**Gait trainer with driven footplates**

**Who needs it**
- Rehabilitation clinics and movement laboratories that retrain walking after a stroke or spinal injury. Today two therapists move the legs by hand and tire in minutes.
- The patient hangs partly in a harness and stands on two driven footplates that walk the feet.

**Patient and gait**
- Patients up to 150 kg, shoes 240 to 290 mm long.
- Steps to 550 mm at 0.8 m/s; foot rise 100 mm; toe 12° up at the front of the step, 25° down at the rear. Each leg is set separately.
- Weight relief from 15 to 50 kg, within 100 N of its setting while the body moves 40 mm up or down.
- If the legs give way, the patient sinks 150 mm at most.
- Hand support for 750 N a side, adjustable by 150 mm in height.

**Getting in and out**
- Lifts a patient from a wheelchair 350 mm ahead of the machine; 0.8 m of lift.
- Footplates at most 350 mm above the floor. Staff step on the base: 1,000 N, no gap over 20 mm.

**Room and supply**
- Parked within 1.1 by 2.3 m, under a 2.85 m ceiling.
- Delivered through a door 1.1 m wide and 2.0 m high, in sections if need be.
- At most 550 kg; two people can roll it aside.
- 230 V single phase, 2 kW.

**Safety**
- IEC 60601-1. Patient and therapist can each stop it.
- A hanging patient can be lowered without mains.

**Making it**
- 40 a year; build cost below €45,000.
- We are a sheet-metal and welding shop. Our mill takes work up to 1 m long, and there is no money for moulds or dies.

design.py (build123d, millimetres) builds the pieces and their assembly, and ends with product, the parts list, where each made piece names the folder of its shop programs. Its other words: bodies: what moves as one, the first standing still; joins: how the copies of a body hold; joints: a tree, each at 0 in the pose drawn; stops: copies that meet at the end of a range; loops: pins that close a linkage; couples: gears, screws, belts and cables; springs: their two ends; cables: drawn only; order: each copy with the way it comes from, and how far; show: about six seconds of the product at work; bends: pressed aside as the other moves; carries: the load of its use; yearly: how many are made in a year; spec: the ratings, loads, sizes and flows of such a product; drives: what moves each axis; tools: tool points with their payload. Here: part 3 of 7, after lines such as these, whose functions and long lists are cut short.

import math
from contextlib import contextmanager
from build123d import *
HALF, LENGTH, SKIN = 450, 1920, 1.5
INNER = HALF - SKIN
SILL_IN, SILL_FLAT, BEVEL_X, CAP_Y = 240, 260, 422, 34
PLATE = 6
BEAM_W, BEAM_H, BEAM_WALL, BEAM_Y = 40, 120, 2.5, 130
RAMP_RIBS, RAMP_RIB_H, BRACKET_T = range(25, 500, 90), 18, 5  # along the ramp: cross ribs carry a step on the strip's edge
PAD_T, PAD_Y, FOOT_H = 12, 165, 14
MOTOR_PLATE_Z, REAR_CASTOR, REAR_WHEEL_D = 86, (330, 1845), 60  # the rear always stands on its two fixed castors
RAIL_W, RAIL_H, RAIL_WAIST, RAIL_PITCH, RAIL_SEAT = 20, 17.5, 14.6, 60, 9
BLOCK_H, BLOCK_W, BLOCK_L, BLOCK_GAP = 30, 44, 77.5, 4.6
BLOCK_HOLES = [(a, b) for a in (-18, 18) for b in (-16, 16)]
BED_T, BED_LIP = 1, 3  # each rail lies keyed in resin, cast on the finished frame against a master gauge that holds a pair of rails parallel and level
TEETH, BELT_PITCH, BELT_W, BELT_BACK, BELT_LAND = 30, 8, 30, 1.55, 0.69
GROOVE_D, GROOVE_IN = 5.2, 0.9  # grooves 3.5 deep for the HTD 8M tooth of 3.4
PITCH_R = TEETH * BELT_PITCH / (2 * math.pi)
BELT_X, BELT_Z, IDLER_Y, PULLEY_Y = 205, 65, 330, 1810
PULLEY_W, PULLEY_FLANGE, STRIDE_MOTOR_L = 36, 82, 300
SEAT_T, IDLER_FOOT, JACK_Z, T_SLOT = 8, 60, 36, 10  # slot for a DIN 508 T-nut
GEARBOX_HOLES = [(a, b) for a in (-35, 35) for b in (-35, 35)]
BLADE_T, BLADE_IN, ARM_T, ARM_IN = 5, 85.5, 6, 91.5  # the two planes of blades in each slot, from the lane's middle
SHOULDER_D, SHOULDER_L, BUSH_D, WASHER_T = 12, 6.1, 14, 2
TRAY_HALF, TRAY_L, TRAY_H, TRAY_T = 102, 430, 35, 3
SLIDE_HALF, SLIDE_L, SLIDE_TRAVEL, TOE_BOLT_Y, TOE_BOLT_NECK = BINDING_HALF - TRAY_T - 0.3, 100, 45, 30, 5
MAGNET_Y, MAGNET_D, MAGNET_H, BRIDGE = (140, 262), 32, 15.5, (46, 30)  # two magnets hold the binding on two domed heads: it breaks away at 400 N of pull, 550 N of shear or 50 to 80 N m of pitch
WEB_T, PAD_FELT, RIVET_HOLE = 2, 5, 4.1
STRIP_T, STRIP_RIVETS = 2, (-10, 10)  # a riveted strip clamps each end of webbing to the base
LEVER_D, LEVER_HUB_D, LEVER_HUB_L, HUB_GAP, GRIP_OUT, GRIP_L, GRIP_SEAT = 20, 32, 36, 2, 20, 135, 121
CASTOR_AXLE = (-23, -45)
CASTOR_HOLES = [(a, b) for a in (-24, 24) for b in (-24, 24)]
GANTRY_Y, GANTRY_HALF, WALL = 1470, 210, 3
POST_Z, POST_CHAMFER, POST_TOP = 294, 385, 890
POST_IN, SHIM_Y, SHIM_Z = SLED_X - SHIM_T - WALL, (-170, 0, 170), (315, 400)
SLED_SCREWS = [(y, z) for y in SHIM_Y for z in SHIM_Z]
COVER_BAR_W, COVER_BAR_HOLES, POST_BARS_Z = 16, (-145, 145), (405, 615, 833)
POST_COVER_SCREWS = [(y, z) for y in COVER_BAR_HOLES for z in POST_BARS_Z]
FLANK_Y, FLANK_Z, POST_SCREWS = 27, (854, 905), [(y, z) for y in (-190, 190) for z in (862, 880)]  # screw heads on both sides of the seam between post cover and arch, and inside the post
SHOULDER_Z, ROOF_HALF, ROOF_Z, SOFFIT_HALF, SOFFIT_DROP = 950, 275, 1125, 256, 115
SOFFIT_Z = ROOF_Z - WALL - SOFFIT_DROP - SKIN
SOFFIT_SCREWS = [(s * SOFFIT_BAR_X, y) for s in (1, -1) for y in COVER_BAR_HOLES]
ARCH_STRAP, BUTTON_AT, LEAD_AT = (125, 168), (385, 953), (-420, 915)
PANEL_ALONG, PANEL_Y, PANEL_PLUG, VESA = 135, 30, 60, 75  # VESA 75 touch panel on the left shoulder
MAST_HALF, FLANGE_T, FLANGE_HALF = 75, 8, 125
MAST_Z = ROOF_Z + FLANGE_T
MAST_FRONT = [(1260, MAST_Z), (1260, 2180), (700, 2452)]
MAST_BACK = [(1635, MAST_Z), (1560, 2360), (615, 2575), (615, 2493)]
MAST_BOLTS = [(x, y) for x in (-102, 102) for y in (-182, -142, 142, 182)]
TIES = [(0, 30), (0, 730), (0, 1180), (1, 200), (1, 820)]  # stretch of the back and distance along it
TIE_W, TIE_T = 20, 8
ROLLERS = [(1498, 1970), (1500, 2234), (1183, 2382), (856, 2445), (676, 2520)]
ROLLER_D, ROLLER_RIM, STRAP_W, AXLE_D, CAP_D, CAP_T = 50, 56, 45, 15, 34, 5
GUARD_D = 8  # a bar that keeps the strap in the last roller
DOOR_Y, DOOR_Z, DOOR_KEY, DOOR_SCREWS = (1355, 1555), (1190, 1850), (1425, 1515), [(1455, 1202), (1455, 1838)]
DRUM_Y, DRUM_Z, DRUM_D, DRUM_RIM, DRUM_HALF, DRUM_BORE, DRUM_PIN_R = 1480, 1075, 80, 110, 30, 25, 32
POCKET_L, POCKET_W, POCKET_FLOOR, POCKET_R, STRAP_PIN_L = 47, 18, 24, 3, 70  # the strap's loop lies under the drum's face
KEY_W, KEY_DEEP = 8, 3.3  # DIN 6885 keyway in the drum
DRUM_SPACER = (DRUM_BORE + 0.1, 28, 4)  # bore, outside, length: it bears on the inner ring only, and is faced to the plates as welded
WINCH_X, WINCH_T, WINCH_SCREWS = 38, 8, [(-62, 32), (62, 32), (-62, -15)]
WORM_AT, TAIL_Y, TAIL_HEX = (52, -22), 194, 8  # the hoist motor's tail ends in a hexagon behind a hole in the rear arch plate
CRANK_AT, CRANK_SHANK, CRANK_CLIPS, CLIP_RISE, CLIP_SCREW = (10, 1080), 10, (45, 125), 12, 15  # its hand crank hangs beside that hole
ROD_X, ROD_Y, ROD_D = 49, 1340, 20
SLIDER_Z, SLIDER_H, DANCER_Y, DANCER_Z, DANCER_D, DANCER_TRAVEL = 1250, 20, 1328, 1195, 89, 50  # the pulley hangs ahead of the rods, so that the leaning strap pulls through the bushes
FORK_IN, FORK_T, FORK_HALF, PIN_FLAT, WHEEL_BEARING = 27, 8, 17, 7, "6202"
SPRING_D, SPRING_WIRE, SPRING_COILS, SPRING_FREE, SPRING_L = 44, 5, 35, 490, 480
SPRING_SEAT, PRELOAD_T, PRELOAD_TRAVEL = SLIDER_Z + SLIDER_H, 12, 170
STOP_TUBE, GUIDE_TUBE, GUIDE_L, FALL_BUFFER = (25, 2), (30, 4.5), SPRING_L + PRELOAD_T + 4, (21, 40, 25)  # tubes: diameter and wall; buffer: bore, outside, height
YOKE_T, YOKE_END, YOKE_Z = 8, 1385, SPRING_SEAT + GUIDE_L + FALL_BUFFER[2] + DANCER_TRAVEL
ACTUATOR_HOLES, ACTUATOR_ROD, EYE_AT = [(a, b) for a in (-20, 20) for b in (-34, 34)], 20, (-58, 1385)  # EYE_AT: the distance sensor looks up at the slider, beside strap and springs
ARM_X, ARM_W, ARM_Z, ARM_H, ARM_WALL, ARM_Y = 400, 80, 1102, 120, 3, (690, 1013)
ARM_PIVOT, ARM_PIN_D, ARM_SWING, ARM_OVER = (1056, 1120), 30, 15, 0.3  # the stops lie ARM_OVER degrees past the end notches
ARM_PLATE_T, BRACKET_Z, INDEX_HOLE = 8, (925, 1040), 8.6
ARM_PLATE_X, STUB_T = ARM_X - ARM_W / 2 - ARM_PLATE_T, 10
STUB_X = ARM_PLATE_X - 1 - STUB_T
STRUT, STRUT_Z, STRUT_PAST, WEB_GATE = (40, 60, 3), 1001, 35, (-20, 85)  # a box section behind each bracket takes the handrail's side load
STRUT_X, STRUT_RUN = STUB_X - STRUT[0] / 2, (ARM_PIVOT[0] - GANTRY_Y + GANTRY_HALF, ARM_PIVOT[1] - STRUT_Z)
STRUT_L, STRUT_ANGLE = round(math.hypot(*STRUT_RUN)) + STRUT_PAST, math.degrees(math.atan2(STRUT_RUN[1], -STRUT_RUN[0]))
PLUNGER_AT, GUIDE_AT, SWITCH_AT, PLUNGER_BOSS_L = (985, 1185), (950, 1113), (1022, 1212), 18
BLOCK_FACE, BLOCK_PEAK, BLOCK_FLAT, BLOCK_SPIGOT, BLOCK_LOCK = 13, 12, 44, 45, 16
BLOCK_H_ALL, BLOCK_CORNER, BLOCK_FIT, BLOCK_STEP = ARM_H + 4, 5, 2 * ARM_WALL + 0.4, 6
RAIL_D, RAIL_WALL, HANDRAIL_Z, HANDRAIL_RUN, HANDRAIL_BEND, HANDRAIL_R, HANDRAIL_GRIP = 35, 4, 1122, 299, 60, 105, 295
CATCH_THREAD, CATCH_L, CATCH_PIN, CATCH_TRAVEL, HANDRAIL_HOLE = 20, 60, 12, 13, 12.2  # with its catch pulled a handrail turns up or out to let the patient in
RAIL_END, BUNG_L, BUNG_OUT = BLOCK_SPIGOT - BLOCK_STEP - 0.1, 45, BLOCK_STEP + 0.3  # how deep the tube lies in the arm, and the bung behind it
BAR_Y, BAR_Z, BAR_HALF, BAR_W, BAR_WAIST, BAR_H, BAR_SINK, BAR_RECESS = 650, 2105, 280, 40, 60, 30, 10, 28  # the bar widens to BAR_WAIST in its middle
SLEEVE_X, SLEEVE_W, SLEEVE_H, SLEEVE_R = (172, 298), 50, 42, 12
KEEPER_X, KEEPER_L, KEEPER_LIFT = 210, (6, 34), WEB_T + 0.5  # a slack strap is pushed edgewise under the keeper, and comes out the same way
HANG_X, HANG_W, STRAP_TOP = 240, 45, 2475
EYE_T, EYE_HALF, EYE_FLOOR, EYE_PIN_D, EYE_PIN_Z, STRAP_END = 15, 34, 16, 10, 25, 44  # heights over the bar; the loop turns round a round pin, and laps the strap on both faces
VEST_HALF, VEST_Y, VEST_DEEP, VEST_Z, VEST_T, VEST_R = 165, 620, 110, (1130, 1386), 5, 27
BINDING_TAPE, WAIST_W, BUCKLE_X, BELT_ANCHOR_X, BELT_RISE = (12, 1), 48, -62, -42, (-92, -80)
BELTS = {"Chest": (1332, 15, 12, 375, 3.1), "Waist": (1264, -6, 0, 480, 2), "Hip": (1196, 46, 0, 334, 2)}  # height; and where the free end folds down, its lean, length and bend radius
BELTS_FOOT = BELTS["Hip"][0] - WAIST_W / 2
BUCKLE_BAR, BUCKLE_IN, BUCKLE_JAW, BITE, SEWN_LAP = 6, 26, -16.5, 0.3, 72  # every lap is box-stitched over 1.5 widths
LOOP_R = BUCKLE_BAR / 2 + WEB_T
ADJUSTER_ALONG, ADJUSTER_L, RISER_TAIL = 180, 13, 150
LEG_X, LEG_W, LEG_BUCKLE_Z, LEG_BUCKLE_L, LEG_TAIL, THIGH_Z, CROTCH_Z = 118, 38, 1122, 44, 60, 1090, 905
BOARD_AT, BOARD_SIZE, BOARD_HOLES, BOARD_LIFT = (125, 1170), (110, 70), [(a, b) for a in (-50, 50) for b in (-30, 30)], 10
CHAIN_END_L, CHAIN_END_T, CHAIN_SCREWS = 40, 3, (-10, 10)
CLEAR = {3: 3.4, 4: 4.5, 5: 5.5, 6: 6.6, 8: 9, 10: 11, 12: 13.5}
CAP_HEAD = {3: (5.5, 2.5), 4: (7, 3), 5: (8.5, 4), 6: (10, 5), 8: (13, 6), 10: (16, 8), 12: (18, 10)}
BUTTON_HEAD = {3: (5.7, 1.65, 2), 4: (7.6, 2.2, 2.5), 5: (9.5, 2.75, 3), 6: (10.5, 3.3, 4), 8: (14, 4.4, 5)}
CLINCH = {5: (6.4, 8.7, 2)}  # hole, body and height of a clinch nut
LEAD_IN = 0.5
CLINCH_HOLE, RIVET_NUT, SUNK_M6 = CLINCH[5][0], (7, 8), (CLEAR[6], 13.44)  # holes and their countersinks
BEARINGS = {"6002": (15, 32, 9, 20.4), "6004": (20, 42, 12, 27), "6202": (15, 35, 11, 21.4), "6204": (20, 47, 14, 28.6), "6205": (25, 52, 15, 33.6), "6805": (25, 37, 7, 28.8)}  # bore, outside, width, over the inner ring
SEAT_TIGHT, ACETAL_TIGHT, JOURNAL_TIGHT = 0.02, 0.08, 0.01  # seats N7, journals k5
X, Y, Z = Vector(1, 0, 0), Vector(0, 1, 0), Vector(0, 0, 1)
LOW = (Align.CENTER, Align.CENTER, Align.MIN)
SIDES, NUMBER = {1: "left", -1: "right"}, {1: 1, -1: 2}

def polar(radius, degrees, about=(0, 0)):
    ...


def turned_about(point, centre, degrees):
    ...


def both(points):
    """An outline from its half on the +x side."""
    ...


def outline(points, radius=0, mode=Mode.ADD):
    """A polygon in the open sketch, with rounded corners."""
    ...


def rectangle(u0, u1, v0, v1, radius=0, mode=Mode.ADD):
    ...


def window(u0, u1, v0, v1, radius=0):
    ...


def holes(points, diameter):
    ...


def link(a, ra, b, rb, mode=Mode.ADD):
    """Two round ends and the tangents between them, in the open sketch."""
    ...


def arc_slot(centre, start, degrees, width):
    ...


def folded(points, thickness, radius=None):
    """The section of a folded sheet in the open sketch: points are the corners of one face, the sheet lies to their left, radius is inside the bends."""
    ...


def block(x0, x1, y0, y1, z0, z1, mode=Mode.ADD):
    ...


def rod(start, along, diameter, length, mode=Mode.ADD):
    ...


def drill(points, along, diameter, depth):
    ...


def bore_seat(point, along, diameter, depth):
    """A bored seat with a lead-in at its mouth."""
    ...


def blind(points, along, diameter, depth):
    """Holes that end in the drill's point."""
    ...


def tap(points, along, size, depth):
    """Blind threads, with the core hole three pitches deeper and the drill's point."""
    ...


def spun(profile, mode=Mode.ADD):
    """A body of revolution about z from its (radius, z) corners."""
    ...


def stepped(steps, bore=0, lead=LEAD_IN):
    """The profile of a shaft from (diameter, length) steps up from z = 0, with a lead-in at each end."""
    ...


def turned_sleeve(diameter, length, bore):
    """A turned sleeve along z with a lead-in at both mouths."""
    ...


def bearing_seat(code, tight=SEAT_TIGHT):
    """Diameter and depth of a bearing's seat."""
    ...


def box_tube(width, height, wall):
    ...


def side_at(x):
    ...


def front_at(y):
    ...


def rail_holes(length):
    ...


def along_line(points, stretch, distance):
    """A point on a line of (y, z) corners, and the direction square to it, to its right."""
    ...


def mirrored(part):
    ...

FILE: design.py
def make_post():
    with BuildPart() as post:
        with BuildSketch(Plane.XY.offset(POST_Z)):
            folded([(INNER, GANTRY_HALF), (POST_IN, GANTRY_HALF), (POST_IN, -GANTRY_HALF), (INNER, -GANTRY_HALF)], WALL)
        extrude(amount=POST_TOP - POST_Z, dir=Z)
        with BuildSketch(Plane.XZ):
            outline([(BEVEL_X - SKIN, POST_Z), (INNER, POST_CHAMFER), (HALF, POST_CHAMFER), (HALF, POST_Z)])
        extrude(amount=GANTRY_HALF, both=True, mode=Mode.SUBTRACT)
        drill([(POST_IN, y, z) for y, z in SLED_SCREWS], X, CLEAR[8], WALL)
        drill([(POST_IN, y, z) for y, z in POST_SCREWS], X, 5, WALL)
    return post.part


def make_cover_bar():
    """Spans a post or the arch and takes a cover's screws"""
    with BuildPart() as bar:
        with BuildSketch():
            Rectangle(COVER_BAR_W, 2 * (GANTRY_HALF - WALL))
            holes([(0, y) for y in COVER_BAR_HOLES], 5)
        extrude(amount=-PLATE)
    return bar.part


def make_post_cover():
    with BuildPart() as cover:
        with BuildSketch(Plane.XZ):
            folded([(INNER, POST_TOP - 0.5), (INNER, POST_CHAMFER), (BEVEL_X - SKIN + 0.1, POST_Z)], SKIN)
        extrude(amount=GANTRY_HALF, both=True)
        drill([(INNER, y, z) for y, z in POST_COVER_SCREWS], X, CLEAR[5], SKIN)
        drill([(INNER, FLANK_Y, FLANK_Z[0])], X, CLINCH_HOLE, SKIN)
    return cover.part


ROOF_LINE = both([(HALF, POST_TOP), (HALF, SHOULDER_Z), (ROOF_HALF, ROOF_Z)])
SHOULDER = Plane((HALF, 0, SHOULDER_Z), x_dir=Y, z_dir=(ROOF_Z - SHOULDER_Z, 0, HALF - ROOF_HALF))  # its y runs up the left shoulder
VESA_HOLES = [(PANEL_Y + a, PANEL_ALONG + b) for a in (-VESA / 2, VESA / 2) for b in (-VESA / 2, VESA / 2)]


def arch_outline():
    outline(ROOF_LINE + both([(POST_IN, POST_TOP), (POST_IN, POST_TOP + 5), (SOFFIT_HALF, SOFFIT_Z)])[::-1])
    holes([(s * BUTTON_AT[0], BUTTON_AT[1]) for s in SIDES], 22.3)  # IEC 60947-5-1 mounting hole


def make_arch_plate():
    with BuildPart() as plate:
        with BuildSketch(Plane.XZ):
            arch_outline()
            holes([LEAD_AT, *[(s * STRUT_X, STRUT_Z) for s in SIDES]], 12)
        extrude(amount=WALL / 2, both=True)
    return plate.part


def make_rear_arch_plate():
    with BuildPart() as plate:
        with BuildSketch(Plane.XZ):
            arch_outline()
            holes([(WINCH_X + WINCH_T + WORM_AT[0], DRUM_Z + WORM_AT[1])], 22.3)
            holes([(CRANK_AT[0] - x, CRANK_AT[1] + CLIP_SCREW) for x in CRANK_CLIPS], 4)
        extrude(amount=WALL / 2, both=True)
    return plate.part


def make_arch_strap():
    with BuildPart() as strap:
        with BuildSketch(Plane.XZ):
            RectangleRounded(ARCH_STRAP[1] - ARCH_STRAP[0], ROOF_Z - SOFFIT_Z - 4, 2)
        extrude(amount=WALL, dir=-Y)
    return strap.part


def make_roof():
    with BuildPart() as roof:
        with BuildSketch(Plane.XZ):
            folded(ROOF_LINE, WALL)
        extrude(amount=GANTRY_HALF - WALL, both=True)
        with BuildSketch(Plane.XY.offset(ROOF_Z)):
            rectangle(-WINCH_X + 2, WINCH_X - 2, DRUM_Y - GANTRY_Y - 60, DRUM_Y - GANTRY_Y + 110, 8)
            with Locations(*MAST_BOLTS):
                Circle(CLEAR[12] / 2)
            with Locations(*[(s * ROD_X, ROD_Y - GANTRY_Y) for s in SIDES], (EYE_AT[0], EYE_AT[1] - GANTRY_Y)):
                Circle(9)
        extrude(amount=-WALL, mode=Mode.SUBTRACT)
        for s in SIDES:
            drill([(s * HALF, s * FLANK_Y, FLANK_Z[1])], X * -s, 5, WALL)
        drill([SHOULDER.from_local_coords(p) for p in VESA_HOLES], -SHOULDER.z_dir, CLEAR[4], WALL)
        drill([SHOULDER.from_local_coords((PANEL_Y, PANEL_ALONG + PANEL_PLUG))], -SHOULDER.z_dir, 30, WALL)
    return roof.part


def make_bracket_web():
    """Leads a handrail's moments, downward and sideways, into both arch plates"""
    with BuildPart() as web:
        with BuildSketch(Plane.YZ):
            rectangle(WALL - GANTRY_HALF, GANTRY_HALF - WALL, *BRACKET_Z)
            for y0, y1 in ((-150, -50), WEB_GATE, (115, 180)):
                window(y0, y1, BRACKET_Z[0] + 25, BRACKET_Z[1] - 25, 10)
        extrude(amount=STUB_T / 2, both=True)
    return web.part


def make_bracket_rib():
    """Carries a wall of the strut on through the arch, along the web"""
    with BuildPart() as rib:
        with BuildSketch():
            rectangle(-STRUT[0] / 2, STRUT[0] / 2, WALL - GANTRY_HALF, GANTRY_HALF - WALL)
            window(-2, STRUT[0], *WEB_GATE, 8)  # a driver reaches the touch panel's screws through this
        extrude(amount=BRACKET_T / 2, both=True)
    return rib.part


def make_soffit():
    with BuildPart() as soffit:
        with BuildSketch(Plane.XZ):
            folded(both([(POST_IN - 3, POST_TOP + 8), (SOFFIT_HALF, SOFFIT_Z)])[::-1], SKIN)
        extrude(amount=GANTRY_HALF - WALL - 0.5, both=True)
        drill([(x, y, SOFFIT_Z) for x, y in SOFFIT_SCREWS], Z, CLEAR[5], SKIN)
    return soffit.part


def make_bolt_pad():
    with BuildPart() as pad:
        with BuildSketch():
            rectangle(-15, 15, -35, GANTRY_HALF - WALL - MAST_BOLTS[-1][1] + 20, 4)
            holes([(0, -20), (0, 20)], 12)
        extrude(amount=-PAD_T)
    return pad.part


def make_winch_plate():
    y = DRUM_Y - GANTRY_Y
    with BuildPart() as plate:
        with BuildSketch(Plane.YZ):
            reach, top = GANTRY_HALF - WALL, ROOF_Z - WALL
            outline(both([(30, DRUM_Z - 48), (100, DRUM_Z - 36), (reach, top - 45), (reach, top)]))
            window(ROD_Y - GANTRY_Y - 12, ROD_Y - GANTRY_Y + 12, top - 8, top + 8, 4)
            holes([(y, DRUM_Z)], bearing_seat("6805")[0])
            holes([(y + a, DRUM_Z + b) for a, b in WINCH_SCREWS], 8)
            holes([(y, DRUM_Z - DRUM_PIN_R)], 10)  # with its screw plug out, the strap pin is drawn through here to change the strap
        extrude(amount=WINCH_T / 2, both=True)
    return plate.part


def make_drum():
    r, rim, hub = DRUM_D / 2, DRUM_RIM / 2, WINCH_X - DRUM_SPACER[2] - 0.1
    half = [(DRUM_BORE / 2, hub - LEAD_IN), (DRUM_BORE / 2 + LEAD_IN, hub), (18, hub), (18, DRUM_HALF), (rim, DRUM_HALF), (rim, DRUM_HALF - 6), (r, DRUM_HALF - 6)]
    with BuildPart() as drum:
        spun(half + [(radius, -z) for radius, z in reversed(half)])
        block(0, DRUM_BORE / 2 + KEY_DEEP, -KEY_W / 2, KEY_W / 2, -hub, hub, Mode.SUBTRACT)
        with BuildSketch(side_at(-POCKET_FLOOR)):
            RectangleRounded(POCKET_W, POCKET_L, POCKET_R)
        extrude(amount=-r, mode=Mode.SUBTRACT)
        drill([(-DRUM_PIN_R, 0, -hub)], Z, 8, 2 * hub)  # the strap's sewn loop hangs on a pin here
    return drum.part


def make_drum_spacer():
    bore, outside, length = DRUM_SPACER
    with BuildPart() as spacer:
        spun([(bore / 2, 0), (outside / 2, 0), (outside / 2, length), (bore / 2, length)])
    return spacer.part


# ================================================================ Mast, measured from the base's front face, but its foot from the posts' middle

def make_mast_foot():
    with BuildPart() as foot:
        with BuildSketch():
            RectangleRounded(2 * FLANGE_HALF, 2 * GANTRY_HALF, 6)
            window(-50, 50, DRUM_Y - GANTRY_Y - 60, DRUM_Y - GANTRY_Y + 125, 10)
            holes(MAST_BOLTS, CLEAR[12])
            holes([(s * ROD_X, ROD_Y - GANTRY_Y) for s in SIDES], CLEAR[8])
            holes([(EYE_AT[0], EYE_AT[1] - GANTRY_Y)], 12)
        extrude(amount=FLANGE_T)
    return foot.part


def make_mast_side():
    (y0, y1), (z0, z1), bar = DOOR_Y, DOOR_Z, DOOR_KEY[1]
    with BuildPart() as side:
        with BuildSketch(Plane.YZ):
            outline(MAST_BACK + MAST_FRONT[1::-1])
            window(y0 + 20, y1 - 20, z0 + 25, bar - 15, 20)
            window(y0 + 20, y1 - 20, bar + 15, z1 - 25, 20)
            holes(ROLLERS, 8.2)
            holes([DOOR_KEY], 6)
            holes(DOOR_SCREWS, 4)
        extrude(amount=WALL / 2, both=True)
    return side.part


def make_mast_front():
    with BuildPart() as front:
        with BuildSketch(Plane.YZ):
            folded(MAST_FRONT[::-1], WALL)
        extrude(amount=MAST_HALF - WALL, both=True)
    return front.part

def make_mast_cover():
    with BuildPart() as cover:
        with BuildSketch(Plane.YZ):
            folded([(MAST_BACK[0][0] - 0.06, MAST_Z + 1), *MAST_BACK[1:]], SKIN)
        extrude(amount=MAST_HALF - WALL - 0.5, both=True)
        for place, out in (along_line(MAST_BACK, *tie) for tie in TIES):
            drill([place + out], -out, CLEAR[5], SKIN + 2)
    return cover.part


def make_mast_tie():
    with BuildPart() as tie:
        with BuildSketch():
            Rectangle(2 * (MAST_HALF - WALL), TIE_W)
            holes([(0, 0)], 5)
        extrude(amount=-TIE_T)
    return tie.part


def make_strap_guard():
    with BuildPart() as bar:
        Cylinder(GUARD_D / 2, 2 * (MAST_HALF - WALL))
    return bar.part


def make_mast_door():
    with BuildPart() as door:
        with BuildSketch(Plane.YZ):
            rectangle(*DOOR_Y, *DOOR_Z, 6)
            holes([DOOR_KEY], CLEAR[6])
            holes(DOOR_SCREWS, CLEAR[4])
        extrude(amount=SKIN / 2, both=True)
    return door.part


def strap_wheel(length, tread, rim):
    """A roller along z with a groove for the strap and a bearing seat at each end."""
    seat, deep = bearing_seat(WHEEL_BEARING, ACETAL_TIGHT)
    flank = (length - STRAP_W - 2) / 2
    half = [(round(seat) / 2 - 5, deep), (seat / 2, deep), (seat / 2, LEAD_IN), (seat / 2 + LEAD_IN, 0), (rim / 2, 0), (rim / 2, flank), (tread / 2, flank)]
    spun(half + [(r, length - z) for r, z in reversed(half)])


def make_strap_roller():
    with BuildPart() as roller:
        strap_wheel(2 * (MAST_HALF - WALL - 1), ROLLER_D, ROLLER_RIM)
    return roller.part


def make_roller_axle():
    length, journal = 2 * (MAST_HALF - WALL), BEARINGS[WHEEL_BEARING][2] + 1
    with BuildPart() as axle:
        spun(stepped([(AXLE_D + JOURNAL_TIGHT, journal), (18, length - 2 * journal), (AXLE_D + JOURNAL_TIGHT, journal)]))
        tap([(0, 0, 0)], Z, 8, 16)
        tap([(0, 0, length)], -Z, 8, 16)
    return axle.part


def make_axle_cap():
    with BuildPart() as cap:
        spun([(4.2, 0), (CAP_D / 2, 0), (CAP_D / 2, 3), (CAP_D / 2 - 2, CAP_T), (4.2, CAP_T)])
    return cap.part


def make_dancer_pulley():
    with BuildPart() as pulley:
        strap_wheel(2 * (FORK_IN - 1), DANCER_D, DANCER_D + 6)
    return pulley.part


def dog_bone():
    rectangle(-ROD_X, ROD_X, -15, 15)
    with Locations((-ROD_X, 0), (ROD_X, 0)):
        Circle(SPRING_D / 2)


def make_spring_slider():
    with BuildPart() as slider:
        with BuildSketch():
            dog_bone()
            link((-ROD_X, 0), 16, (EYE_AT[0], EYE_AT[1] - ROD_Y), 10)  # the distance sensor's target
            holes([(s * ROD_X, 0) for s in SIDES], ROD_D + 3)
        extrude(amount=SLIDER_H)
    return slider.part


def make_spring_yoke():
    """Welded across the mast, it holds the rods' upper ends and takes the push of springs and buffers"""
    with BuildPart() as yoke:
        with BuildSketch():
            rectangle(WALL - MAST_HALF, MAST_HALF - WALL, MAST_FRONT[0][0] + WALL - ROD_Y, YOKE_END - ROD_Y)
            holes([(s * ROD_X, 0) for s in SIDES], ROD_D + 0.1)
            holes([(0, 0)], ACTUATOR_ROD + 2)
            holes(ACTUATOR_HOLES, 6)
        extrude(amount=YOKE_T)
    return yoke.part


def make_preload_plate():
    with BuildPart() as plate:
        with BuildSketch():
            dog_bone()
            holes([(s * ROD_X, 0) for s in SIDES], GUIDE_TUBE[0] + 0.5)
            holes([(0, 0)], CLEAR[8])
        extrude(amount=PRELOAD_T)
    return plate.part


def make_dancer_fork():
    lean, top = ROD_Y - DANCER_Y, SLIDER_Z - DANCER_Z
    with BuildPart() as fork:
        with BuildSketch(Plane.YZ):
            outline([(-FORK_HALF, -FORK_HALF), (FORK_HALF, -FORK_HALF), (lean + FORK_HALF, top), (lean - FORK_HALF, top), (-FORK_HALF, 0)], 2)
            holes([(0, 0)], AXLE_D)
        extrude(amount=FORK_T / 2, both=True)
        drill([(0, 0, 0)], -Z, 4, FORK_HALF)
    return fork.part


def make_guide_rod():
    with BuildPart() as bar:
        Cylinder(ROD_D / 2, YOKE_Z + YOKE_T + 5 - MAST_Z, align=LOW)
        tap([(0, 0, 0)], Z, 8, 16)
    return bar.part


def round_tube(diameter, wall, length):
    with BuildPart() as tube:
        Cylinder(diameter / 2, length, align=LOW)
        Cylinder(diameter / 2 - wall, length, align=LOW, mode=Mode.SUBTRACT)
    return tube.part


def make_lower_stop():
    return round_tube(*STOP_TUBE, SLIDER_Z - MAST_Z)


def make_spring_guide():
    """Keeps the spring straight, and lifts the buffer against the yoke whatever the preload"""
    return round_tube(*GUIDE_TUBE, GUIDE_L)


def make_unloading_spring():
    return round_tube(SPRING_D, SPRING_WIRE, SPRING_L)


# ================================================================ Handrail arms, measured from the base's front face

def make_arm_bracket():
    root = GANTRY_Y - GANTRY_HALF
    with BuildPart() as bracket:
        with BuildSketch(Plane.YZ):
            outline([(root, BRACKET_Z[0]), (root, BRACKET_Z[1]), (1110, 1165), (1035, 1222), (985, 1222), (935, 1160), (850, 1160), (850, 1052), (1100, 1052)], 2)
            holes([ARM_PIVOT], ARM_PIN_D + 0.1)
            holes([turned_about(PLUNGER_AT, ARM_PIVOT, -ARM_SWING * k / 2) for k in range(3)], INDEX_HOLE)
            arc_slot(ARM_PIVOT, turned_about(GUIDE_AT, ARM_PIVOT, ARM_OVER), -ARM_SWING - 2 * ARM_OVER, 10.2)
        extrude(amount=STUB_T / 2, both=True)
    return bracket.part


def make_bracket_strut():
    """Its z runs from the arch plate toward the arm's pivot"""
    with BuildPart() as strut:
        with BuildSketch(Plane.XY.offset(STRUT_L)):
            box_tube(*STRUT)
        extrude(amount=-STRUT_L - STRUT[1])
        split(bisect_by=Plane.XY.rotated((STRUT_ANGLE, 0, 0)))
    return strut.part


def make_arm_pin():
    length = ARM_X + ARM_W / 2 + 0.3 - STUB_X
    with BuildPart() as pin:
        spun(stepped([(ARM_PIN_D - 0.04, length)]))
        tap([(0, 0, length)], -Z, 8, 16)
    return pin.part


def make_arm_tube():
    with BuildPart() as tube:
        with BuildSketch(front_at(ARM_Y[0])):
            box_tube(ARM_W, ARM_H, ARM_WALL)
        extrude(amount=ARM_Y[1] - ARM_Y[0], dir=Y)
        drill([(0, ARM_Y[0] + BLOCK_LOCK, -ARM_H / 2)], Z, CATCH_THREAD + 0.5, ARM_WALL)
    return tube.part


def make_arm_end():
    with BuildPart() as end:
        with BuildSketch(Plane.XZ):
            RectangleRounded(ARM_W, ARM_H, 2 * ARM_WALL)
            holes([(0, -40)], 8)
        extrude(amount=ARM_WALL, dir=Y)
    return end.part


def make_arm_lug():
    with BuildPart() as lug:
        with BuildSketch(Plane.YZ):
            RectangleRounded(40, 44, 3)
            window(-12, 12, -14, 6, 3)
        extrude(amount=5, both=True)
    return lug.part


def make_arm_plate():
    with BuildPart() as plate:
        with BuildSketch(Plane.YZ):
            outline([(880, 1052), (1050, 1052), (1088, 1095), (1088, 1150), (1040, 1232), (1005, 1232), (960, 1195), (945, 1152), (880, 1152)], 8)
            holes([ARM_PIVOT], ARM_PIN_D + 1)
            holes([PLUNGER_AT], 17)
            holes([GUIDE_AT], 8)
            holes([SWITCH_AT], 6)
        extrude(amount=ARM_PLATE_T / 2, both=True)
    return plate.part


def make_arm_barrel():
    with BuildPart() as barrel:
        turned_sleeve(45, ARM_W, ARM_PIN_D + 4)
    return barrel.part


def make_plunger_boss():
    with BuildPart() as boss:
        spun(stepped([(25, PLUNGER_BOSS_L)], bore=16))
    return boss.part


def make_pivot_cap():
    with BuildPart() as cap:
        spun([(4.2, 0), (22, 0), (22, 3), (19, 6), (4.2, 6)])
    return cap.part


def make_handrail_block():
    """Its z runs forward from the arm's end, its y up."""
    lift = HANDRAIL_Z - ARM_Z
    with BuildPart() as holder:
        with BuildSketch():
            RectangleRounded(ARM_W, BLOCK_H_ALL, BLOCK_CORNER)
        extrude(amount=BLOCK_FACE + BLOCK_PEAK)
        for plane, half, middle in ((Plane.XZ, ARM_W / 2, 0), (Plane.YZ, BLOCK_H_ALL / 2, lift)):
            with BuildSketch(plane):
                outline([(-half, -1), (half, -1), (half, BLOCK_FACE), (middle + BLOCK_FLAT / 2, BLOCK_FACE + BLOCK_PEAK), (middle - BLOCK_FLAT / 2, BLOCK_FACE + BLOCK_PEAK), (-half, BLOCK_FACE)])
            extrude(amount=ARM_H, both=True, mode=Mode.INTERSECT)
        with BuildSketch():
            RectangleRounded(ARM_W - BLOCK_FIT, ARM_H - BLOCK_FIT, BLOCK_CORNER)
        extrude(amount=-BLOCK_SPIGOT)
        bore_seat((0, lift, BLOCK_FACE + BLOCK_PEAK), -Z, RAIL_D + 0.2, BLOCK_SPIGOT - BLOCK_STEP + BLOCK_FACE + BLOCK_PEAK)
        drill([(0, lift, -BLOCK_SPIGOT)], Z, RAIL_D - 2 * RAIL_WALL + 1, BLOCK_STEP)
        drill([(0, lift, -BLOCK_LOCK)], -Y, CATCH_THREAD, ARM_H)  # the catch also holds the block in the arm
    return holder.part


def handrail_end():
    """The grip's end and its direction; the tube starts at the origin and runs forward."""
    way = Vector(polar(1, -90 - HANDRAIL_BEND))
    return Vector(polar(HANDRAIL_R, -HANDRAIL_BEND, (-HANDRAIL_R, -HANDRAIL_RUN))) + way * HANDRAIL_GRIP, way


def make_handrail():
    end, way = handrail_end()
    with BuildPart() as rail:
        with BuildLine() as path:
            Line((0, 0), (0, -HANDRAIL_RUN))
            CenterArc((-HANDRAIL_R, -HANDRAIL_RUN), HANDRAIL_R, 0, -HANDRAIL_BEND)
            Line(end - way * HANDRAIL_GRIP, end)
        with BuildSketch(Plane.XZ):
            Circle(RAIL_D / 2)
            Circle(RAIL_D / 2 - RAIL_WALL, mode=Mode.SUBTRACT)
        sweep(path=path.wire())
        for across in (X, Z):
            drill([Y * (BLOCK_LOCK - RAIL_END) - across * RAIL_D], across, HANDRAIL_HOLE, 2 * RAIL_D)
    return rail.part


def make_handrail_bung():
    """Fills the tube where the catch bears, and takes the cap that keeps it in the block; its z runs forward"""
    with BuildPart() as bung:
        spun(stepped([(RAIL_D - 2 * RAIL_WALL - 0.1, BUNG_L)]))
        tap([(0, 0, 0)], Z, 8, 13)
        for across in (X, Y):
            drill([Z * (BUNG_OUT + RAIL_END - BLOCK_LOCK) - across * RAIL_D], across, HANDRAIL_HOLE, 2 * RAIL_D)
    return bung.part


# ================================================================ Spreader and harness; the bar's pieces about its middle

def spreader_edge():
    return both([(BAR_HALF, BAR_W / 2), (SLEEVE_X[0] - 1, BAR_W / 2), (0, BAR_WAIST / 2)])


def make_spreader_bar():
    with BuildPart() as bar:
        with BuildSketch():
            outline(spreader_edge() + [(-u, -v) for u, v in spreader_edge()])
            holes([(0, 0)], CLEAR[8])
            holes([(s * KEEPER_X, 0) for s in SIDES], 5)
        extrude(amount=BAR_H / 2, both=True)
        drill([(0, 0, -BAR_H / 2)], Z, BAR_RECESS, BAR_SINK)
    return bar.part


def make_spreader_sleeve():
    (x0, x1), top = SLEEVE_X, SLEEVE_H / 2
    with BuildPart() as sleeve:
        with BuildSketch(side_at(x0)):
            RectangleRounded(SLEEVE_W, SLEEVE_H, SLEEVE_R)
        extrude(amount=x1 - x0)
        fillet(sleeve.faces().sort_by(Axis.X)[-1].edges(), 10)
        with BuildSketch(Plane.XZ):  # horns that keep the strap on, sloped beneath to print
            for x in (x0 + 2, HANG_X + HANG_W / 2 + 2):
                outline([(x, top - 1), (x + 18, top - 1), (x + 18, top + 8), (x + 9, top + 8)])
            outline([(KEEPER_X - 10, top - 1), (KEEPER_X + 6, top - 1), (KEEPER_X + 6, top + KEEPER_LIFT), (KEEPER_X - 6, top + KEEPER_LIFT)])
        extrude(amount=10, both=True)
        with BuildSketch(side_at(x0)):
            Rectangle(BAR_W + 0.5, BAR_H + 0.5)
        extrude(amount=BAR_HALF - x0 + 0.5, mode=Mode.SUBTRACT)
        drill([(KEEPER_X, 0, 0)], Z, CLEAR[5], SLEEVE_H)
    return sleeve.part


def make_strap_keeper():
    with BuildPart() as keeper:
        with BuildSketch():
            rectangle(-KEEPER_L[0], KEEPER_L[1], -10, 10, 4)
            holes([(0, 0)], CLEAR[5])
        extrude(amount=WALL)
    return keeper.part


def make_lifting_eye():
    top, gap = EYE_PIN_Z + EYE_PIN_D / 2 + 4, STRAP_W / 2 + 1.5
    with BuildPart() as eye:
        with BuildSketch(Plane.XZ):
            outline(both([(14, 0), (EYE_HALF, 6), (EYE_HALF, top)]), 4)
            window(-gap, gap, EYE_FLOOR, 2 * top, 3)
        extrude(amount=EYE_T / 2, both=True)
        drill([(0, 0, 0)], Z, 8, EYE_FLOOR)
        drill([(-EYE_HALF, 0, EYE_PIN_Z)], X, EYE_PIN_D, 2 * EYE_HALF)
    return eye.part


def make_eye_pin():
    with BuildPart() as pin:
        Cylinder(EYE_PIN_D / 2, 2 * EYE_HALF)
    return pin.part


def make_lifting_strap():
    """The hanging end of the hoist's strap."""
    return webbing(STRAP_W, STRAP_TOP - BAR_Z - BAR_H / 2 - STRAP_END)


def make_strap_loop():
    wide, narrow = EYE_PIN_D / 2 + WEB_T, 1.5 * WEB_T
    half = [(narrow, STRAP_END + SEWN_LAP), (narrow, STRAP_END - 2), (wide, EYE_PIN_Z + 4), (wide, EYE_PIN_Z - wide)]
    with BuildPart() as loop:
        with BuildSketch(Plane.YZ):
            folded(both(half)[::-1], WEB_T, [EYE_PIN_D / 2] * 6)
        extrude(amount=STRAP_W / 2, both=True)
    return loop.part


def round_the_trunk(grow, gap):
    x, y = VEST_HALF + grow, VEST_DEEP + grow
    return [(BUCKLE_X + gap, -y), (x, -y), (x, y), (-x, y), (-x, -y), (BUCKLE_X - gap, -y)]


LOOP_RADII, LOOP_CLOSES = [BUCKLE_BAR / 2] * 3 + [WEB_T], math.radians(30)


def round_a_bar(place, way, out, lap):
    """The corners of webbing that passes under a buckle's bar at place, comes back over it, and lies on itself again."""
    place, way, out, laid = Vector(place), Vector(way), Vector(out), 2 * WEB_T + 0.1
    leaves = -LOOP_R * math.tan(LOOP_CLOSES / 2)
    lands = leaves - (2 * LOOP_R - laid) / math.tan(LOOP_CLOSES)
    return [tuple(place + way * u + out * v)[:2] for u, v in ((LOOP_R, 0), (LOOP_R, 2 * LOOP_R), (leaves, 2 * LOOP_R), (lands, laid), (-lap, laid))]


def make_vest():
    """A pad of spacer fabric; the webbing on it carries the patient."""
    with BuildPart() as vest:
        with BuildSketch():
            folded(round_the_trunk(0, 2), VEST_T, VEST_R)
        extrude(amount=VEST_Z[1] - VEST_Z[0], dir=Z)
    return vest.part


def make_vest_binding():
    with BuildPart() as tape:
        with BuildSketch():
            folded(round_the_trunk(BINDING_TAPE[1], 2), BINDING_TAPE[1], VEST_R + VEST_T)
        extrude(amount=BINDING_TAPE[0] / 2, both=True)
    return tape.part


def trunk_belt(name):
    """One length of webbing: sewn round its cam buckle's bar, once round the trunk, through the cam, and down."""
    _, x, lean, length, radius = BELTS[name]
    raised, half = -VEST_DEEP - 2 * LOOP_R - 0.1, WAIST_W / 2
    down = (-Z).rotate(Axis.Y, -lean)
    crease = (X + down).normalized() * (half / -(X + down).normalized().Z)
    middle = Vector(x, raised - WEB_T - radius, 0)
    corners = [(BELT_ANCHOR_X, raised), (BELT_RISE[1], raised), (BELT_RISE[0], -VEST_DEEP), *round_the_trunk(0, 0)[4:0:-1], *round_a_bar((BELT_ANCHOR_X, -VEST_DEEP), (-1, 0), (0, -1), SEWN_LAP)]
    with BuildPart() as belt:
        with BuildSketch():
            folded(corners, WEB_T, [WEB_T] * 2 + [VEST_R + VEST_T] * 4 + LOOP_RADII)
        extrude(amount=half, both=True)
        with BuildSketch(front_at(raised)):
            outline([(BELT_ANCHOR_X, -half), (x + crease.X, -half), (x - crease.X, half), (BELT_ANCHOR_X, half)])
        extrude(amount=WEB_T, dir=-Y)
        with BuildSketch(Plane(middle, x_dir=X - down, z_dir=crease)):
            Circle(radius + WEB_T)
            Circle(radius, mode=Mode.SUBTRACT)
            window(-half, 0, -half, half)
        extrude(amount=crease.length, both=True)
        with BuildSketch(front_at(middle.Y - radius)):
            outline([(p.X, p.Z) for p in (middle - crease, middle + down * length - down.cross(Y) * half, middle + down * length + down.cross(Y) * half, middle + crease)])
        extrude(amount=WEB_T, dir=-Y)
    return belt.part


def make_chest_belt():
    return trunk_belt("Chest")


def make_waist_belt():
    return trunk_belt("Waist")


def make_hip_belt():
    return trunk_belt("Hip")


def band(x_low, z_low, x_high, z_high, width):
    """Cuts a folded web to a strap that leans sideways between two heights."""
    middle = [(x_low, z_low - 200), (x_low, z_low), (x_high, z_high), (x_high, z_high + 200)]
    with BuildSketch(Plane.XZ) as shape:
        outline([(x + width / 2, z) for x, z in middle] + [(x - width / 2, z) for x, z in middle[::-1]])
    extrude(shape.sketch, amount=VEST_Y + 2 * VEST_DEEP, both=True, mode=Mode.INTERSECT)


BELT_FRONT, BELT_REAR, SLEEVE_TOP = VEST_Y - VEST_DEEP - WEB_T, VEST_Y + VEST_DEEP + WEB_T, BAR_Z + SLEEVE_H / 2
HANG_LINE = [(BELT_FRONT, VEST_Z[1] + 5), (BAR_Y - 23.2, SLEEVE_TOP), (BAR_Y + 24.1, SLEEVE_TOP), (BELT_REAR, VEST_Z[1] + 5), (BELT_REAR, BELTS_FOOT)]
HANG_LEAN = (LEG_X, BELTS_FOOT + SEWN_LAP, HANG_X, BAR_Z - 10)


def on_hang_line(distance, way):
    """A place on the front run of the suspension, its direction up or down, and its outside."""
    place, inward = along_line(HANG_LINE, 0, distance)
    return (place.Y, place.Z), (-inward.Z * way, inward.Y * way), (-inward.Y, -inward.Z)


def adjuster_place(s):
    place, inward = along_line(HANG_LINE, 0, ADJUSTER_ALONG)
    x0, z0, x1, z1 = HANG_LEAN
    return at(place + X * s * (x0 + (x1 - x0) * (place.Z - z0) / (z1 - z0)) - inward * LOOP_R, -inward, X.cross(inward))


def make_left_suspension_strap():
    """From its sewn loop in the adjuster over the spreader, and down the back across all three belts to the leg strap."""
    with BuildPart() as strap:
        with BuildSketch(Plane.YZ):
            folded(round_a_bar(*on_hang_line(ADJUSTER_ALONG + ADJUSTER_L, -1), SEWN_LAP)[::-1] + HANG_LINE[1:], WEB_T, LOOP_RADII[::-1] + [SLEEVE_R, SLEEVE_R, 200])
        extrude(amount=HANG_X + HANG_W, dir=X)
        band(*HANG_LEAN, HANG_W)
    return strap.part


def make_right_suspension_strap():
    return mirrored(make_left_suspension_strap())


def make_left_riser():
    """From its sewn loop in the leg buckle up the front across all three belts, and through the adjuster."""
    foot = round_a_bar((BELT_FRONT, LEG_BUCKLE_Z + LEG_BUCKLE_L), (0, -1), (-1, 0), SEWN_LAP)
    with BuildPart() as strap:
        with BuildSketch(Plane.YZ):
            folded(foot[::-1] + HANG_LINE[:1] + round_a_bar(*on_hang_line(ADJUSTER_ALONG, 1), RISER_TAIL), WEB_T, LOOP_RADII[::-1] + [40] + LOOP_RADII)
        extrude(amount=HANG_X + HANG_W, dir=X)
        band(*HANG_LEAN, HANG_W)
    return strap.part


def make_right_riser():
    return mirrored(make_left_riser())


def make_left_leg_strap():
    """Sewn onto the suspension strap at the back, under the thigh, and through the leg buckle."""
    rear = BELT_REAR + WEB_T
    corners = [(rear, BELTS_FOOT + SEWN_LAP), (rear, THIGH_Z), (VEST_Y + 65, CROTCH_Z), (VEST_Y - 65, CROTCH_Z), (BELT_FRONT, THIGH_Z)]
    with BuildPart() as strap:
        with BuildSketch(Plane.YZ):
            folded(corners + round_a_bar((BELT_FRONT, LEG_BUCKLE_Z), (0, 1), (-1, 0), LEG_TAIL), WEB_T, [25] * 4 + LOOP_RADII)
        extrude(amount=LEG_X + LEG_W, dir=X)
        band(LEG_W / 2 + 10, CROTCH_Z + 22, LEG_X, THIGH_Z - 5, LEG_W)
    return strap.part


def make_right_leg_strap():
    return mirrored(make_left_leg_strap())


def webbing(width, length):
    with BuildPart() as strip:
        with BuildSketch():
            rectangle(-width / 2, width / 2, -length, 0, 1)
        extrude(amount=WEB_T)
    return strip.part


def make_sensor_board():
    with BuildPart() as board:
        with BuildSketch():
            RectangleRounded(*BOARD_SIZE, 2)
            holes(BOARD_HOLES, 3.2)
        extrude(amount=1.6)
    return board.part


# ================================================================ Standard parts

def hexagon(across, z, height, mode=Mode.ADD):
    add(Solid.extrude(Face(Wire.make_polygon([(*polar(across / math.sqrt(3), 60 * k), z) for k in range(6)])), Z * height), mode=mode)


def shank(size, length, top=0):
    return [(0, top - length), (size / 2 - 0.5, top - length), (size / 2, top + 0.5 - length), (size / 2, top)]


def make_cap_screw(size, length):
    head, key = CAP_HEAD[size]
    with BuildPart() as screw:
        spun([*shank(size, length), (head / 2, 0), (head / 2, size), (0, size)])
        hexagon(key, size, -0.55 * size, Mode.SUBTRACT)
    return screw.part


def make_button_screw(size, length):
    head, height, key = BUTTON_HEAD[size]
    with BuildPart() as screw:
        with BuildSketch(Plane.XZ):
            with BuildLine():
                Polyline((0.7 * key, height), (0, height), *shank(size, length), (head / 2, 0), (head / 2, 0.15 * height))
                RadiusArc((head / 2, 0.15 * height), (0.7 * key, height), -0.55 * head)
            make_face()
        revolve(axis=Axis.Z)
        hexagon(key, height, -0.7 * height, Mode.SUBTRACT)
    return screw.part


def make_set_screw(size, length):
    with BuildPart() as screw:
        spun([*shank(size, length), (0, 0)])
        hexagon(size / 2, 0, -0.7 * size, Mode.SUBTRACT)
    return screw.part


def make_shoulder_screw(diameter, length, size, thread, head, height):
    """The origin lies where the shoulder seats."""
    with BuildPart() as screw:
        spun([*shank(size, thread), (diameter / 2 - 0.02, 0), (diameter / 2 - 0.02, length), (head / 2, length), (head / 2, length + height), (0, length + height)])
        hexagon(diameter / 2 if height > 2 else 4, length + height, -4, Mode.SUBTRACT)
    return screw.part


def make_countersunk_screw(size, length):
    head = 2.24 * size
    with BuildPart() as screw:
        spun([*shank(size, length)[:-1], (size / 2, (size - head) / 2), (head / 2, 0), (0, 0)])
        hexagon(BUTTON_HEAD[size][2], 0, -0.5 * size, Mode.SUBTRACT)
    return screw.part


def make_flat_screw():
    with BuildPart() as screw:
        spun([*shank(10, 14), (10, 0), (10, 1.5), (0, 1.5)])
        hexagon(5, 1.5, -4, Mode.SUBTRACT)
    return screw.part


def make_cover_lock():
    with BuildPart() as screw:
        spun([*shank(5, 8), (6, 0), (6, 1), (0, 1)])
        with BuildSketch(Plane.XY.offset(1)):
            outline([polar(9, 90 + 120 * k) for k in range(3)], 1.5)
        extrude(amount=4)
    return screw.part


def make_wing_screw():
    with BuildPart() as screw:
        spun([*shank(6, 8), (9, 0), (9, 3), (5, 5), (5, 12), (0, 12)])
        with BuildSketch(Plane.XZ):
            rectangle(-15, 15, 8, 28, 6)
        extrude(amount=1.5, both=True)
    return screw.part


def make_toe_bolt():
    """Cup square bolt M5 x 16, DIN 603."""
    with BuildPart() as bolt:
        spun([*shank(5, 16), (6.5, 0), (6.5, 0.6), (4, 2.2), (0, 2.8)])
        block(-TOE_BOLT_NECK / 2, TOE_BOLT_NECK / 2, -TOE_BOLT_NECK / 2, TOE_BOLT_NECK / 2, -4, 0)
    return bolt.part


def make_toe_nut():
    with BuildPart() as nut:
        spun([(2.5, 0), (5, 0), (5, 1), (9.6, 1), (10, 1.4), (10, 4.6), (9.6, 5), (2.5, 5)])
    return nut.part


def make_pot_magnet():
    """Its face lies at z = 0."""
    with BuildPart() as magnet:
        spun([(0, 0), (MAGNET_D / 2, 0), (MAGNET_D / 2, -7), (5, -7), (5, -MAGNET_H), (3, -MAGNET_H), (3, -6), (0, -6)])
    return magnet.part


def make_ring(bore, outside, length):
    with BuildPart() as ring:
        spun([(bore / 2, 0), (outside / 2, 0), (outside / 2, length), (bore / 2, length)])
    return ring.part


def make_inner_ring(code):
    bore, _, width, over = BEARINGS[code]
    return make_ring(bore, over, width)


def make_outer_ring(code):
    _, outside, width, over = BEARINGS[code]
    with BuildPart() as ring:
        lip, seal = outside / 2 - 0.22 * (outside - over), over / 2 + 0.05
        spun([(seal, 0.3), (lip, 0.3), (lip, 0), (outside / 2, 0), (outside / 2, width), (lip, width), (lip, width - 0.3), (seal, width - 0.3)])
    return ring.part


def make_bush(bore, outside, length):
    return make_ring(bore + 0.04, outside, length)


def make_link_bush():
    with BuildPart() as bush:
        spun([(SHOULDER_D / 2 + 0.01, 0), (10, 0), (10, 1), (BUSH_D / 2, 1), (BUSH_D / 2, 1 + BLADE_T), (SHOULDER_D / 2 + 0.01, 1 + BLADE_T)])
    return bush.part


def make_dowel(diameter, length):
    with BuildPart() as pin:
        spun(stepped([(diameter, length)], lead=diameter / 10))
    return pin.part


def make_strap_pin():
    with BuildPart() as pin:
        add(make_dowel(8 + JOURNAL_TIGHT, STRAP_PIN_L))
        blind([(0, 0, 0)], Z, 5, 10)
    return pin.part


def make_nut(size, across, height):
    with BuildPart() as nut:
        hexagon(across, 0, height)
        rod((0, 0, 0), Z, size, height, Mode.SUBTRACT)
    return nut.part


def make_clinch_nut(size):
    hole, body, height = CLINCH[size]
    with BuildPart() as nut:
        spun([(size / 2, -0.9), (hole / 2, -0.9), (hole / 2, 0), (body / 2, 0), (body / 2, height), (size / 2, height)])
    return nut.part


def make_rivet_nut():
    hole, head = RIVET_NUT
    with BuildPart() as nut:
        bulge = [(hole / 2, -BEAM_WALL - 2), (4.5, -BEAM_WALL - 1), (4.5, -BEAM_WALL), (hole / 2, -BEAM_WALL)]
        spun([(2.5, -12), (hole / 2, -12), *bulge, (hole / 2, (hole - head) / 2), (head / 2, 0), (2.8, 0), (2.8, -5.5), (2.5, -5.5)])
    return nut.part


def make_t_nut():
    with BuildPart() as nut:
        block(-7.5, 7.5, -7.5, 7.5, -6, 0)
        block(0.15 - T_SLOT / 2, T_SLOT / 2 - 0.15, -7.5, 7.5, 0, 6)
        rod((0, 0, -6), Z, 8, 12, Mode.SUBTRACT)
    return nut.part


def make_chain_end(width, height, _):
    """The bracket at an energy chain's end; the cables are tied to its comb."""
    with BuildPart() as bracket:
        with BuildSketch(Plane.XZ):
            outline(both([(width / 2, 0), (width / 2, height), (width / 2 - 5, height), (width / 2 - 5, CHAIN_END_T)]))
        extrude(amount=CHAIN_END_L / 2, both=True)
        drill([(0, y, 0) for y in CHAIN_SCREWS], Z, CLEAR[5], CHAIN_END_T)
    return bracket.part


def make_rivet():
    grip = TRAY_T + WEB_T + STRIP_T
    with BuildPart() as rivet:
        with BuildSketch(Plane.XZ):
            with BuildLine():
                Polyline((3.5, 0), (2, 0), (2, -grip), (3.5, -grip))
                RadiusArc((3.5, -grip), (0, -grip - 2.4), 3.75)
                Line((0, -grip - 2.4), (0, 2.4))
                RadiusArc((0, 2.4), (3.5, 0), 3.75)
            make_face()
        revolve(axis=Axis.Z)
    return rivet.part


def make_standoff(size, across, length):
    with BuildPart() as post:
        hexagon(across, 0, length)
        spun([*shank(size, 5), (0, 0)])
        rod((0, 0, length), -Z, size, 1.6 * size + 2, Mode.SUBTRACT)
    return post.part


def make_friction_ring():
    with BuildPart() as ring:
        Torus(LEVER_D / 2 + 1.25, 1.25)
    return ring.part


def make_buffer(diameter, length, size):
    with BuildPart() as buffer:
        spun([*shank(size, size + 2), (diameter / 2, 0), (diameter / 2, length - 3), (diameter / 2 - 3, length), (0, length)])
    return buffer.part


def make_grommet(hole, sheet):
    bore = hole / 2 - 4
    with BuildPart() as grommet:
        spun([(bore, 2), (hole / 2 + 3, 2), (hole / 2 + 3, 0), (hole / 2, 0), (hole / 2, -sheet), (hole / 2 + 2, -sheet), (hole / 2 - 1, -sheet - 3), (bore, -sheet - 3)])
    return grommet.part


def make_levelling_foot():
    with BuildPart() as foot:
        spun([(0, 0), (20, 0), (20, 4), (10, 7), (5, 7), (5, FOOT_H + 31), (4, FOOT_H + 32), (0, FOOT_H + 32)])
        hexagon(17, 7, FOOT_H - 7)
    return foot.part


def make_castor_plate():
    with BuildPart() as plate:
        with BuildSketch():
            RectangleRounded(60, 60, 5)
            holes(CASTOR_HOLES, 6.2)
        extrude(amount=-2)
        spun([(0, -2), (15, -2), (18, -5.8), (4, -5.8), (4, -12.2), (6, -12.2), (4, -14), (0, -14)])
    return plate.part


def make_castor_fork():
    with BuildPart() as fork:
        with BuildSketch(Plane.YZ):
            folded([(14.5, -55), (14.5, -10), (-14.5, -10), (-14.5, -55)], 2, 3)
        extrude(amount=40, both=True)
        with BuildSketch(Plane.XZ):
            outline([(20, -8), (-20, -8), (-33, -53), (-16, -53), (20, -18)], 2)
        extrude(amount=20, both=True, mode=Mode.INTERSECT)
        spun([(0, -10), (20, -10), (18, -6), (0, -6)])
        rod((0, 0, 0), -Z, 8.2, 15, Mode.SUBTRACT)
        rod((CASTOR_AXLE[0], -18, CASTOR_AXLE[1]), Y, 6, 36)
    return fork.part


def make_castor_wheel(diameter):
    with BuildPart() as wheel:
        Cylinder(diameter / 2, 20, rotation=(90, 0, 0))
        fillet(wheel.edges().filter_by(GeomType.CIRCLE), 3)
        Cylinder(7.5, 24.6, rotation=(90, 0, 0))
        Cylinder(3.1, 25, rotation=(90, 0, 0), mode=Mode.SUBTRACT)
    return wheel.part


def make_fixed_castor():
    axle = REAR_WHEEL_D / 2 - MOTOR_PLATE_Z + PAD_T
    with BuildPart() as fork:
        with BuildSketch(Plane.YZ):
            outline(both([(10, axle - 9), (28, -2)]), 2)
        extrude(amount=15, both=True)
        block(-12.5, 12.5, -30, 30, axle - 10, -2, Mode.SUBTRACT)
        with BuildSketch():
            RectangleRounded(60, 60, 5)
            holes(CASTOR_HOLES, 6.2)
        extrude(amount=-2)
        rod((-18, 0, axle), X, 6, 36)
    return fork.part


def make_grip():
    """A waisted handle that saddles its hub; its z runs out from the hub's axis, which lies along x."""
    with BuildPart() as grip:
        with BuildSketch(Plane.XZ):
            with BuildLine():
                Polyline((0, GRIP_L), (0, 0), (18, 0))
                Spline((18, 0), (17, 22), (11.5, 70), (16.5, GRIP_L - 14), tangents=((0, 1), (0.05, 1)))
                ThreePointArc((16.5, GRIP_L - 14), (11.5, GRIP_L - 3), (0, GRIP_L))
            make_face()
        revolve(axis=Axis.Z)
        rod((-20, 0, 0), X, LEVER_HUB_D, 40, Mode.SUBTRACT)
        rod((0, 0, 0), Z, 10.5, GRIP_L, Mode.SUBTRACT)
        rod((0, 0, GRIP_SEAT), Z, 17, GRIP_L, Mode.SUBTRACT)
    return grip.part


def make_plunger_body(size, length, pin):
    with BuildPart() as body:
        spun([*shank(size, length), (0, 0)])
        hexagon(size + 3, 0, 8)
        rod((0, 0, -length), Z, pin + 0.06, length + 8, Mode.SUBTRACT)
    return body.part


def make_plunger_pin(diameter, reach):
    with BuildPart() as pin:
        with BuildSketch(Plane.XZ):
            with BuildLine():
                Polyline((0, 37), *shank(diameter - 0.04, reach + 8.3, 8.3), (9.6, 8.3))
                Spline((9.6, 8.3), (15.5, 27), tangents=((-0.1, 1), (0.5, 1)))
                ThreePointArc((15.5, 27), (10, 34.5), (0, 37))
            make_face()
        revolve(axis=Axis.Z)
    return pin.part


def make_catch_pin():
    with BuildPart() as pin:
        spun([*shank(CATCH_PIN - 0.04, CATCH_L + CATCH_TRAVEL + 10.3, 8.3), (7, 8.3), (7, 10), (4, 12), (4, 21), (7, 23), (7, 27), (5, 29), (0, 29)])
    return pin.part


def make_tube_plug():
    with BuildPart() as plug:
        spun([(0, -14), (RAIL_D / 2 - RAIL_WALL - 1, -14), (RAIL_D / 2 - RAIL_WALL, -12), (RAIL_D / 2 - RAIL_WALL, 0), (RAIL_D / 2, 0), (RAIL_D / 2, 8), (0, 8)])
        fillet(plug.edges().sort_by(Axis.Z)[-1], 6)
    return plug.part


def buckle_frame(ends, top, bars):
    """Two cheeks and the bars between them; the first bar lies along y through the origin."""
    for s in SIDES:
        with BuildSketch(front_at(s * (BUCKLE_IN + 1))) as cheek:
            rectangle(*ends, -LOOP_R, top, 4)
        extrude(cheek.sketch, amount=1, both=True)
    for u, v in bars:
        rod((u, -BUCKLE_IN, v), Y, BUCKLE_BAR, 2 * BUCKLE_IN)


def make_belt_buckle():
    with BuildPart() as buckle:
        buckle_frame((-7, 46), 12, [(0, 0)])
        with BuildSketch(Plane.XZ):  # the anvil, and the lever with its cam shut on the webbing
            rectangle(10, 34, 1, LOOP_R + 0.1, 1)
            outline([(6, 9), (20, 9), (24, LOOP_R + 0.1 + WEB_T - BITE), (30, LOOP_R + 0.1 + WEB_T - BITE), (43, 9), (43, 12), (26, 14), (6, 12)])
        extrude(amount=BUCKLE_IN, both=True)
    return buckle.part


def friction_frame(length):
    """The webbing turns round the middle bar, and the jaw bar bites on its tail; the fixed strap is sewn round the last bar."""
    buckle_frame((BUCKLE_JAW - 5, length + 5), 6, [(0, 0), (BUCKLE_JAW, 2 * WEB_T + 0.1 - LOOP_R + BUCKLE_BAR / 2 - BITE), (length, 0)])


def make_leg_buckle():
    with BuildPart() as buckle:
        friction_frame(LEG_BUCKLE_L)
        with BuildSketch(Plane.XZ):  # the latch, shut on the tongue that carries the leg strap
            rectangle(12, LEG_BUCKLE_L - 7, -4, 8, 3)
        extrude(amount=BUCKLE_IN, both=True)
    return buckle.part


def make_strap_adjuster():
    with BuildPart() as adjuster:
        friction_frame(ADJUSTER_L)
    return adjuster.part

# ================================================================ Bought guides and drives

def rail_section(play):
    w, waist = RAIL_W / 2 + play, RAIL_WAIST / 2 + play
    return both([(w, 0), (w, 7 + play), (waist, 9.5 + play), (waist, 12 - play), (w, 14.5 - play), (w, RAIL_H + play)])


def make_rail(length):
    with BuildPart() as rail:
        with BuildSketch(Plane.XZ):
            outline(rail_section(0))
        extrude(amount=length / 2, both=True)
        drill([(0, y, 0) for y in rail_holes(length)], Z, 6, RAIL_SEAT)
        drill([(0, y, RAIL_SEAT) for y in rail_holes(length)], Z, 9.5, RAIL_H)
    return rail.part


def make_rail_bed(length):
    with BuildPart() as bed:
        with BuildSketch(Plane.XZ):
            outline(both([(RAIL_W / 2 + BED_LIP, -BED_T), (RAIL_W / 2 + BED_LIP, BED_LIP), (RAIL_W / 2, BED_LIP), (RAIL_W / 2, 0)]))
        extrude(amount=length / 2, both=True)
        drill([(0, y, 0) for y in rail_holes(length)], -Z, 6, BED_T)
    return bed.part


def make_rail_block():
    with BuildPart() as runner:
        block(-BLOCK_W / 2, BLOCK_W / 2, -25, 25, BLOCK_GAP, BLOCK_H)
        block(1 - BLOCK_W / 2, BLOCK_W / 2 - 1, -BLOCK_L / 2, BLOCK_L / 2, BLOCK_GAP, BLOCK_H - 1)
        with BuildSketch(Plane.XZ):
            outline(rail_section(0.05))
        extrude(amount=BLOCK_L, both=True, mode=Mode.SUBTRACT)
        drill([(b, a, BLOCK_H) for a, b in BLOCK_HOLES], -Z, 5, 7.5)
    return runner.part


def square(side, z0, z1):
    half, cut = side / 2, side / 10
    corners = both([(half - cut, -half), (half, cut - half), (half, half - cut), (half - cut, half)])
    add(Solid.extrude(Face(Wire.make_polygon([(x, y, z0) for x, y in corners])), Z * (z1 - z0)))


def servo(side, z0, z1, plug):
    """Flange, stator, brake and encoder of a servo motor along z, and its plug."""
    square(side, z0, z0 + 12)
    square(side - 3, z0 + 12, z1 - 55)
    square(side, z1 - 55, z1 - 22)
    rod((0, 0, z1 - 22), Z, side - 8, 22)
    rod((0, 0, z1 - 38), plug, 21, side / 2 + 10)


def make_stride_motor():
    with BuildPart() as motor:
        rod((0, 0, -4), Z, 60, 4)
        square(90, 0, 16)
        rod((0, 0, 16), Z, 86, 74)
        square(84, 90, 110)
        servo(80, 110, STRIDE_MOTOR_L, Y)
        rod((0, 0, -4), Z, 28.1, 34.2, Mode.SUBTRACT)
        drill([(a, b, 0) for a, b in GEARBOX_HOLES], Z, 6, 13)
    return motor.part


def make_stride_shaft():
    shoulder = BELT_Z + PULLEY_W / 2 - MOTOR_PLATE_Z - PLATE
    end = shoulder - PULLEY_W + 0.2
    with BuildPart() as shaft:
        spun([*shank(22, shoulder - end, shoulder), (14, shoulder), (14, 30), (0, 30)])
        block(0, 13.5, -3, 3, end + 2, shoulder - 2)  # DIN 6885 key, 6 wide
        rod((0, 0, end), Z, 6, 14, Mode.SUBTRACT)
    return shaft.part


def toothed_wheel():
    tread = PITCH_R - BELT_LAND
    with BuildSketch() as teeth:
        Circle(tread)
        holes([polar(tread - GROOVE_IN, 360 / TEETH * k) for k in range(TEETH)], GROOVE_D)
    extrude(teeth.sketch, amount=PULLEY_W / 2 - 2, both=True)
    for way in (1, -1):
        rod((0, 0, way * PULLEY_W / 2), Z * -way, PULLEY_FLANGE, 2)


def make_drive_pulley():
    with BuildPart() as pulley:
        toothed_wheel()
        rod((0, 0, -PULLEY_W), Z, 22, 2 * PULLEY_W, Mode.SUBTRACT)
        block(0, 13.8, -3, 3, -PULLEY_W, PULLEY_W, Mode.SUBTRACT)
    return pulley.part


def make_idler_pulley():
    seat, ring = bearing_seat("6204")
    with BuildPart() as pulley:
        toothed_wheel()
        rod((0, 0, -PULLEY_W), Z, round(seat) - 6, 2 * PULLEY_W, Mode.SUBTRACT)
        bore_seat((0, 0, -PULLEY_W / 2), Z, seat, PULLEY_W / 2 + ring)
    return pulley.part


def make_belt():
    with BuildPart() as belt:
        with BuildSketch():
            SlotCenterToCenter(PULLEY_Y - IDLER_Y, 2 * (PITCH_R + BELT_BACK), rotation=90)
            SlotCenterToCenter(PULLEY_Y - IDLER_Y, 2 * (PITCH_R - BELT_LAND), rotation=90, mode=Mode.SUBTRACT)
        extrude(amount=BELT_W / 2, both=True)
    return belt.part
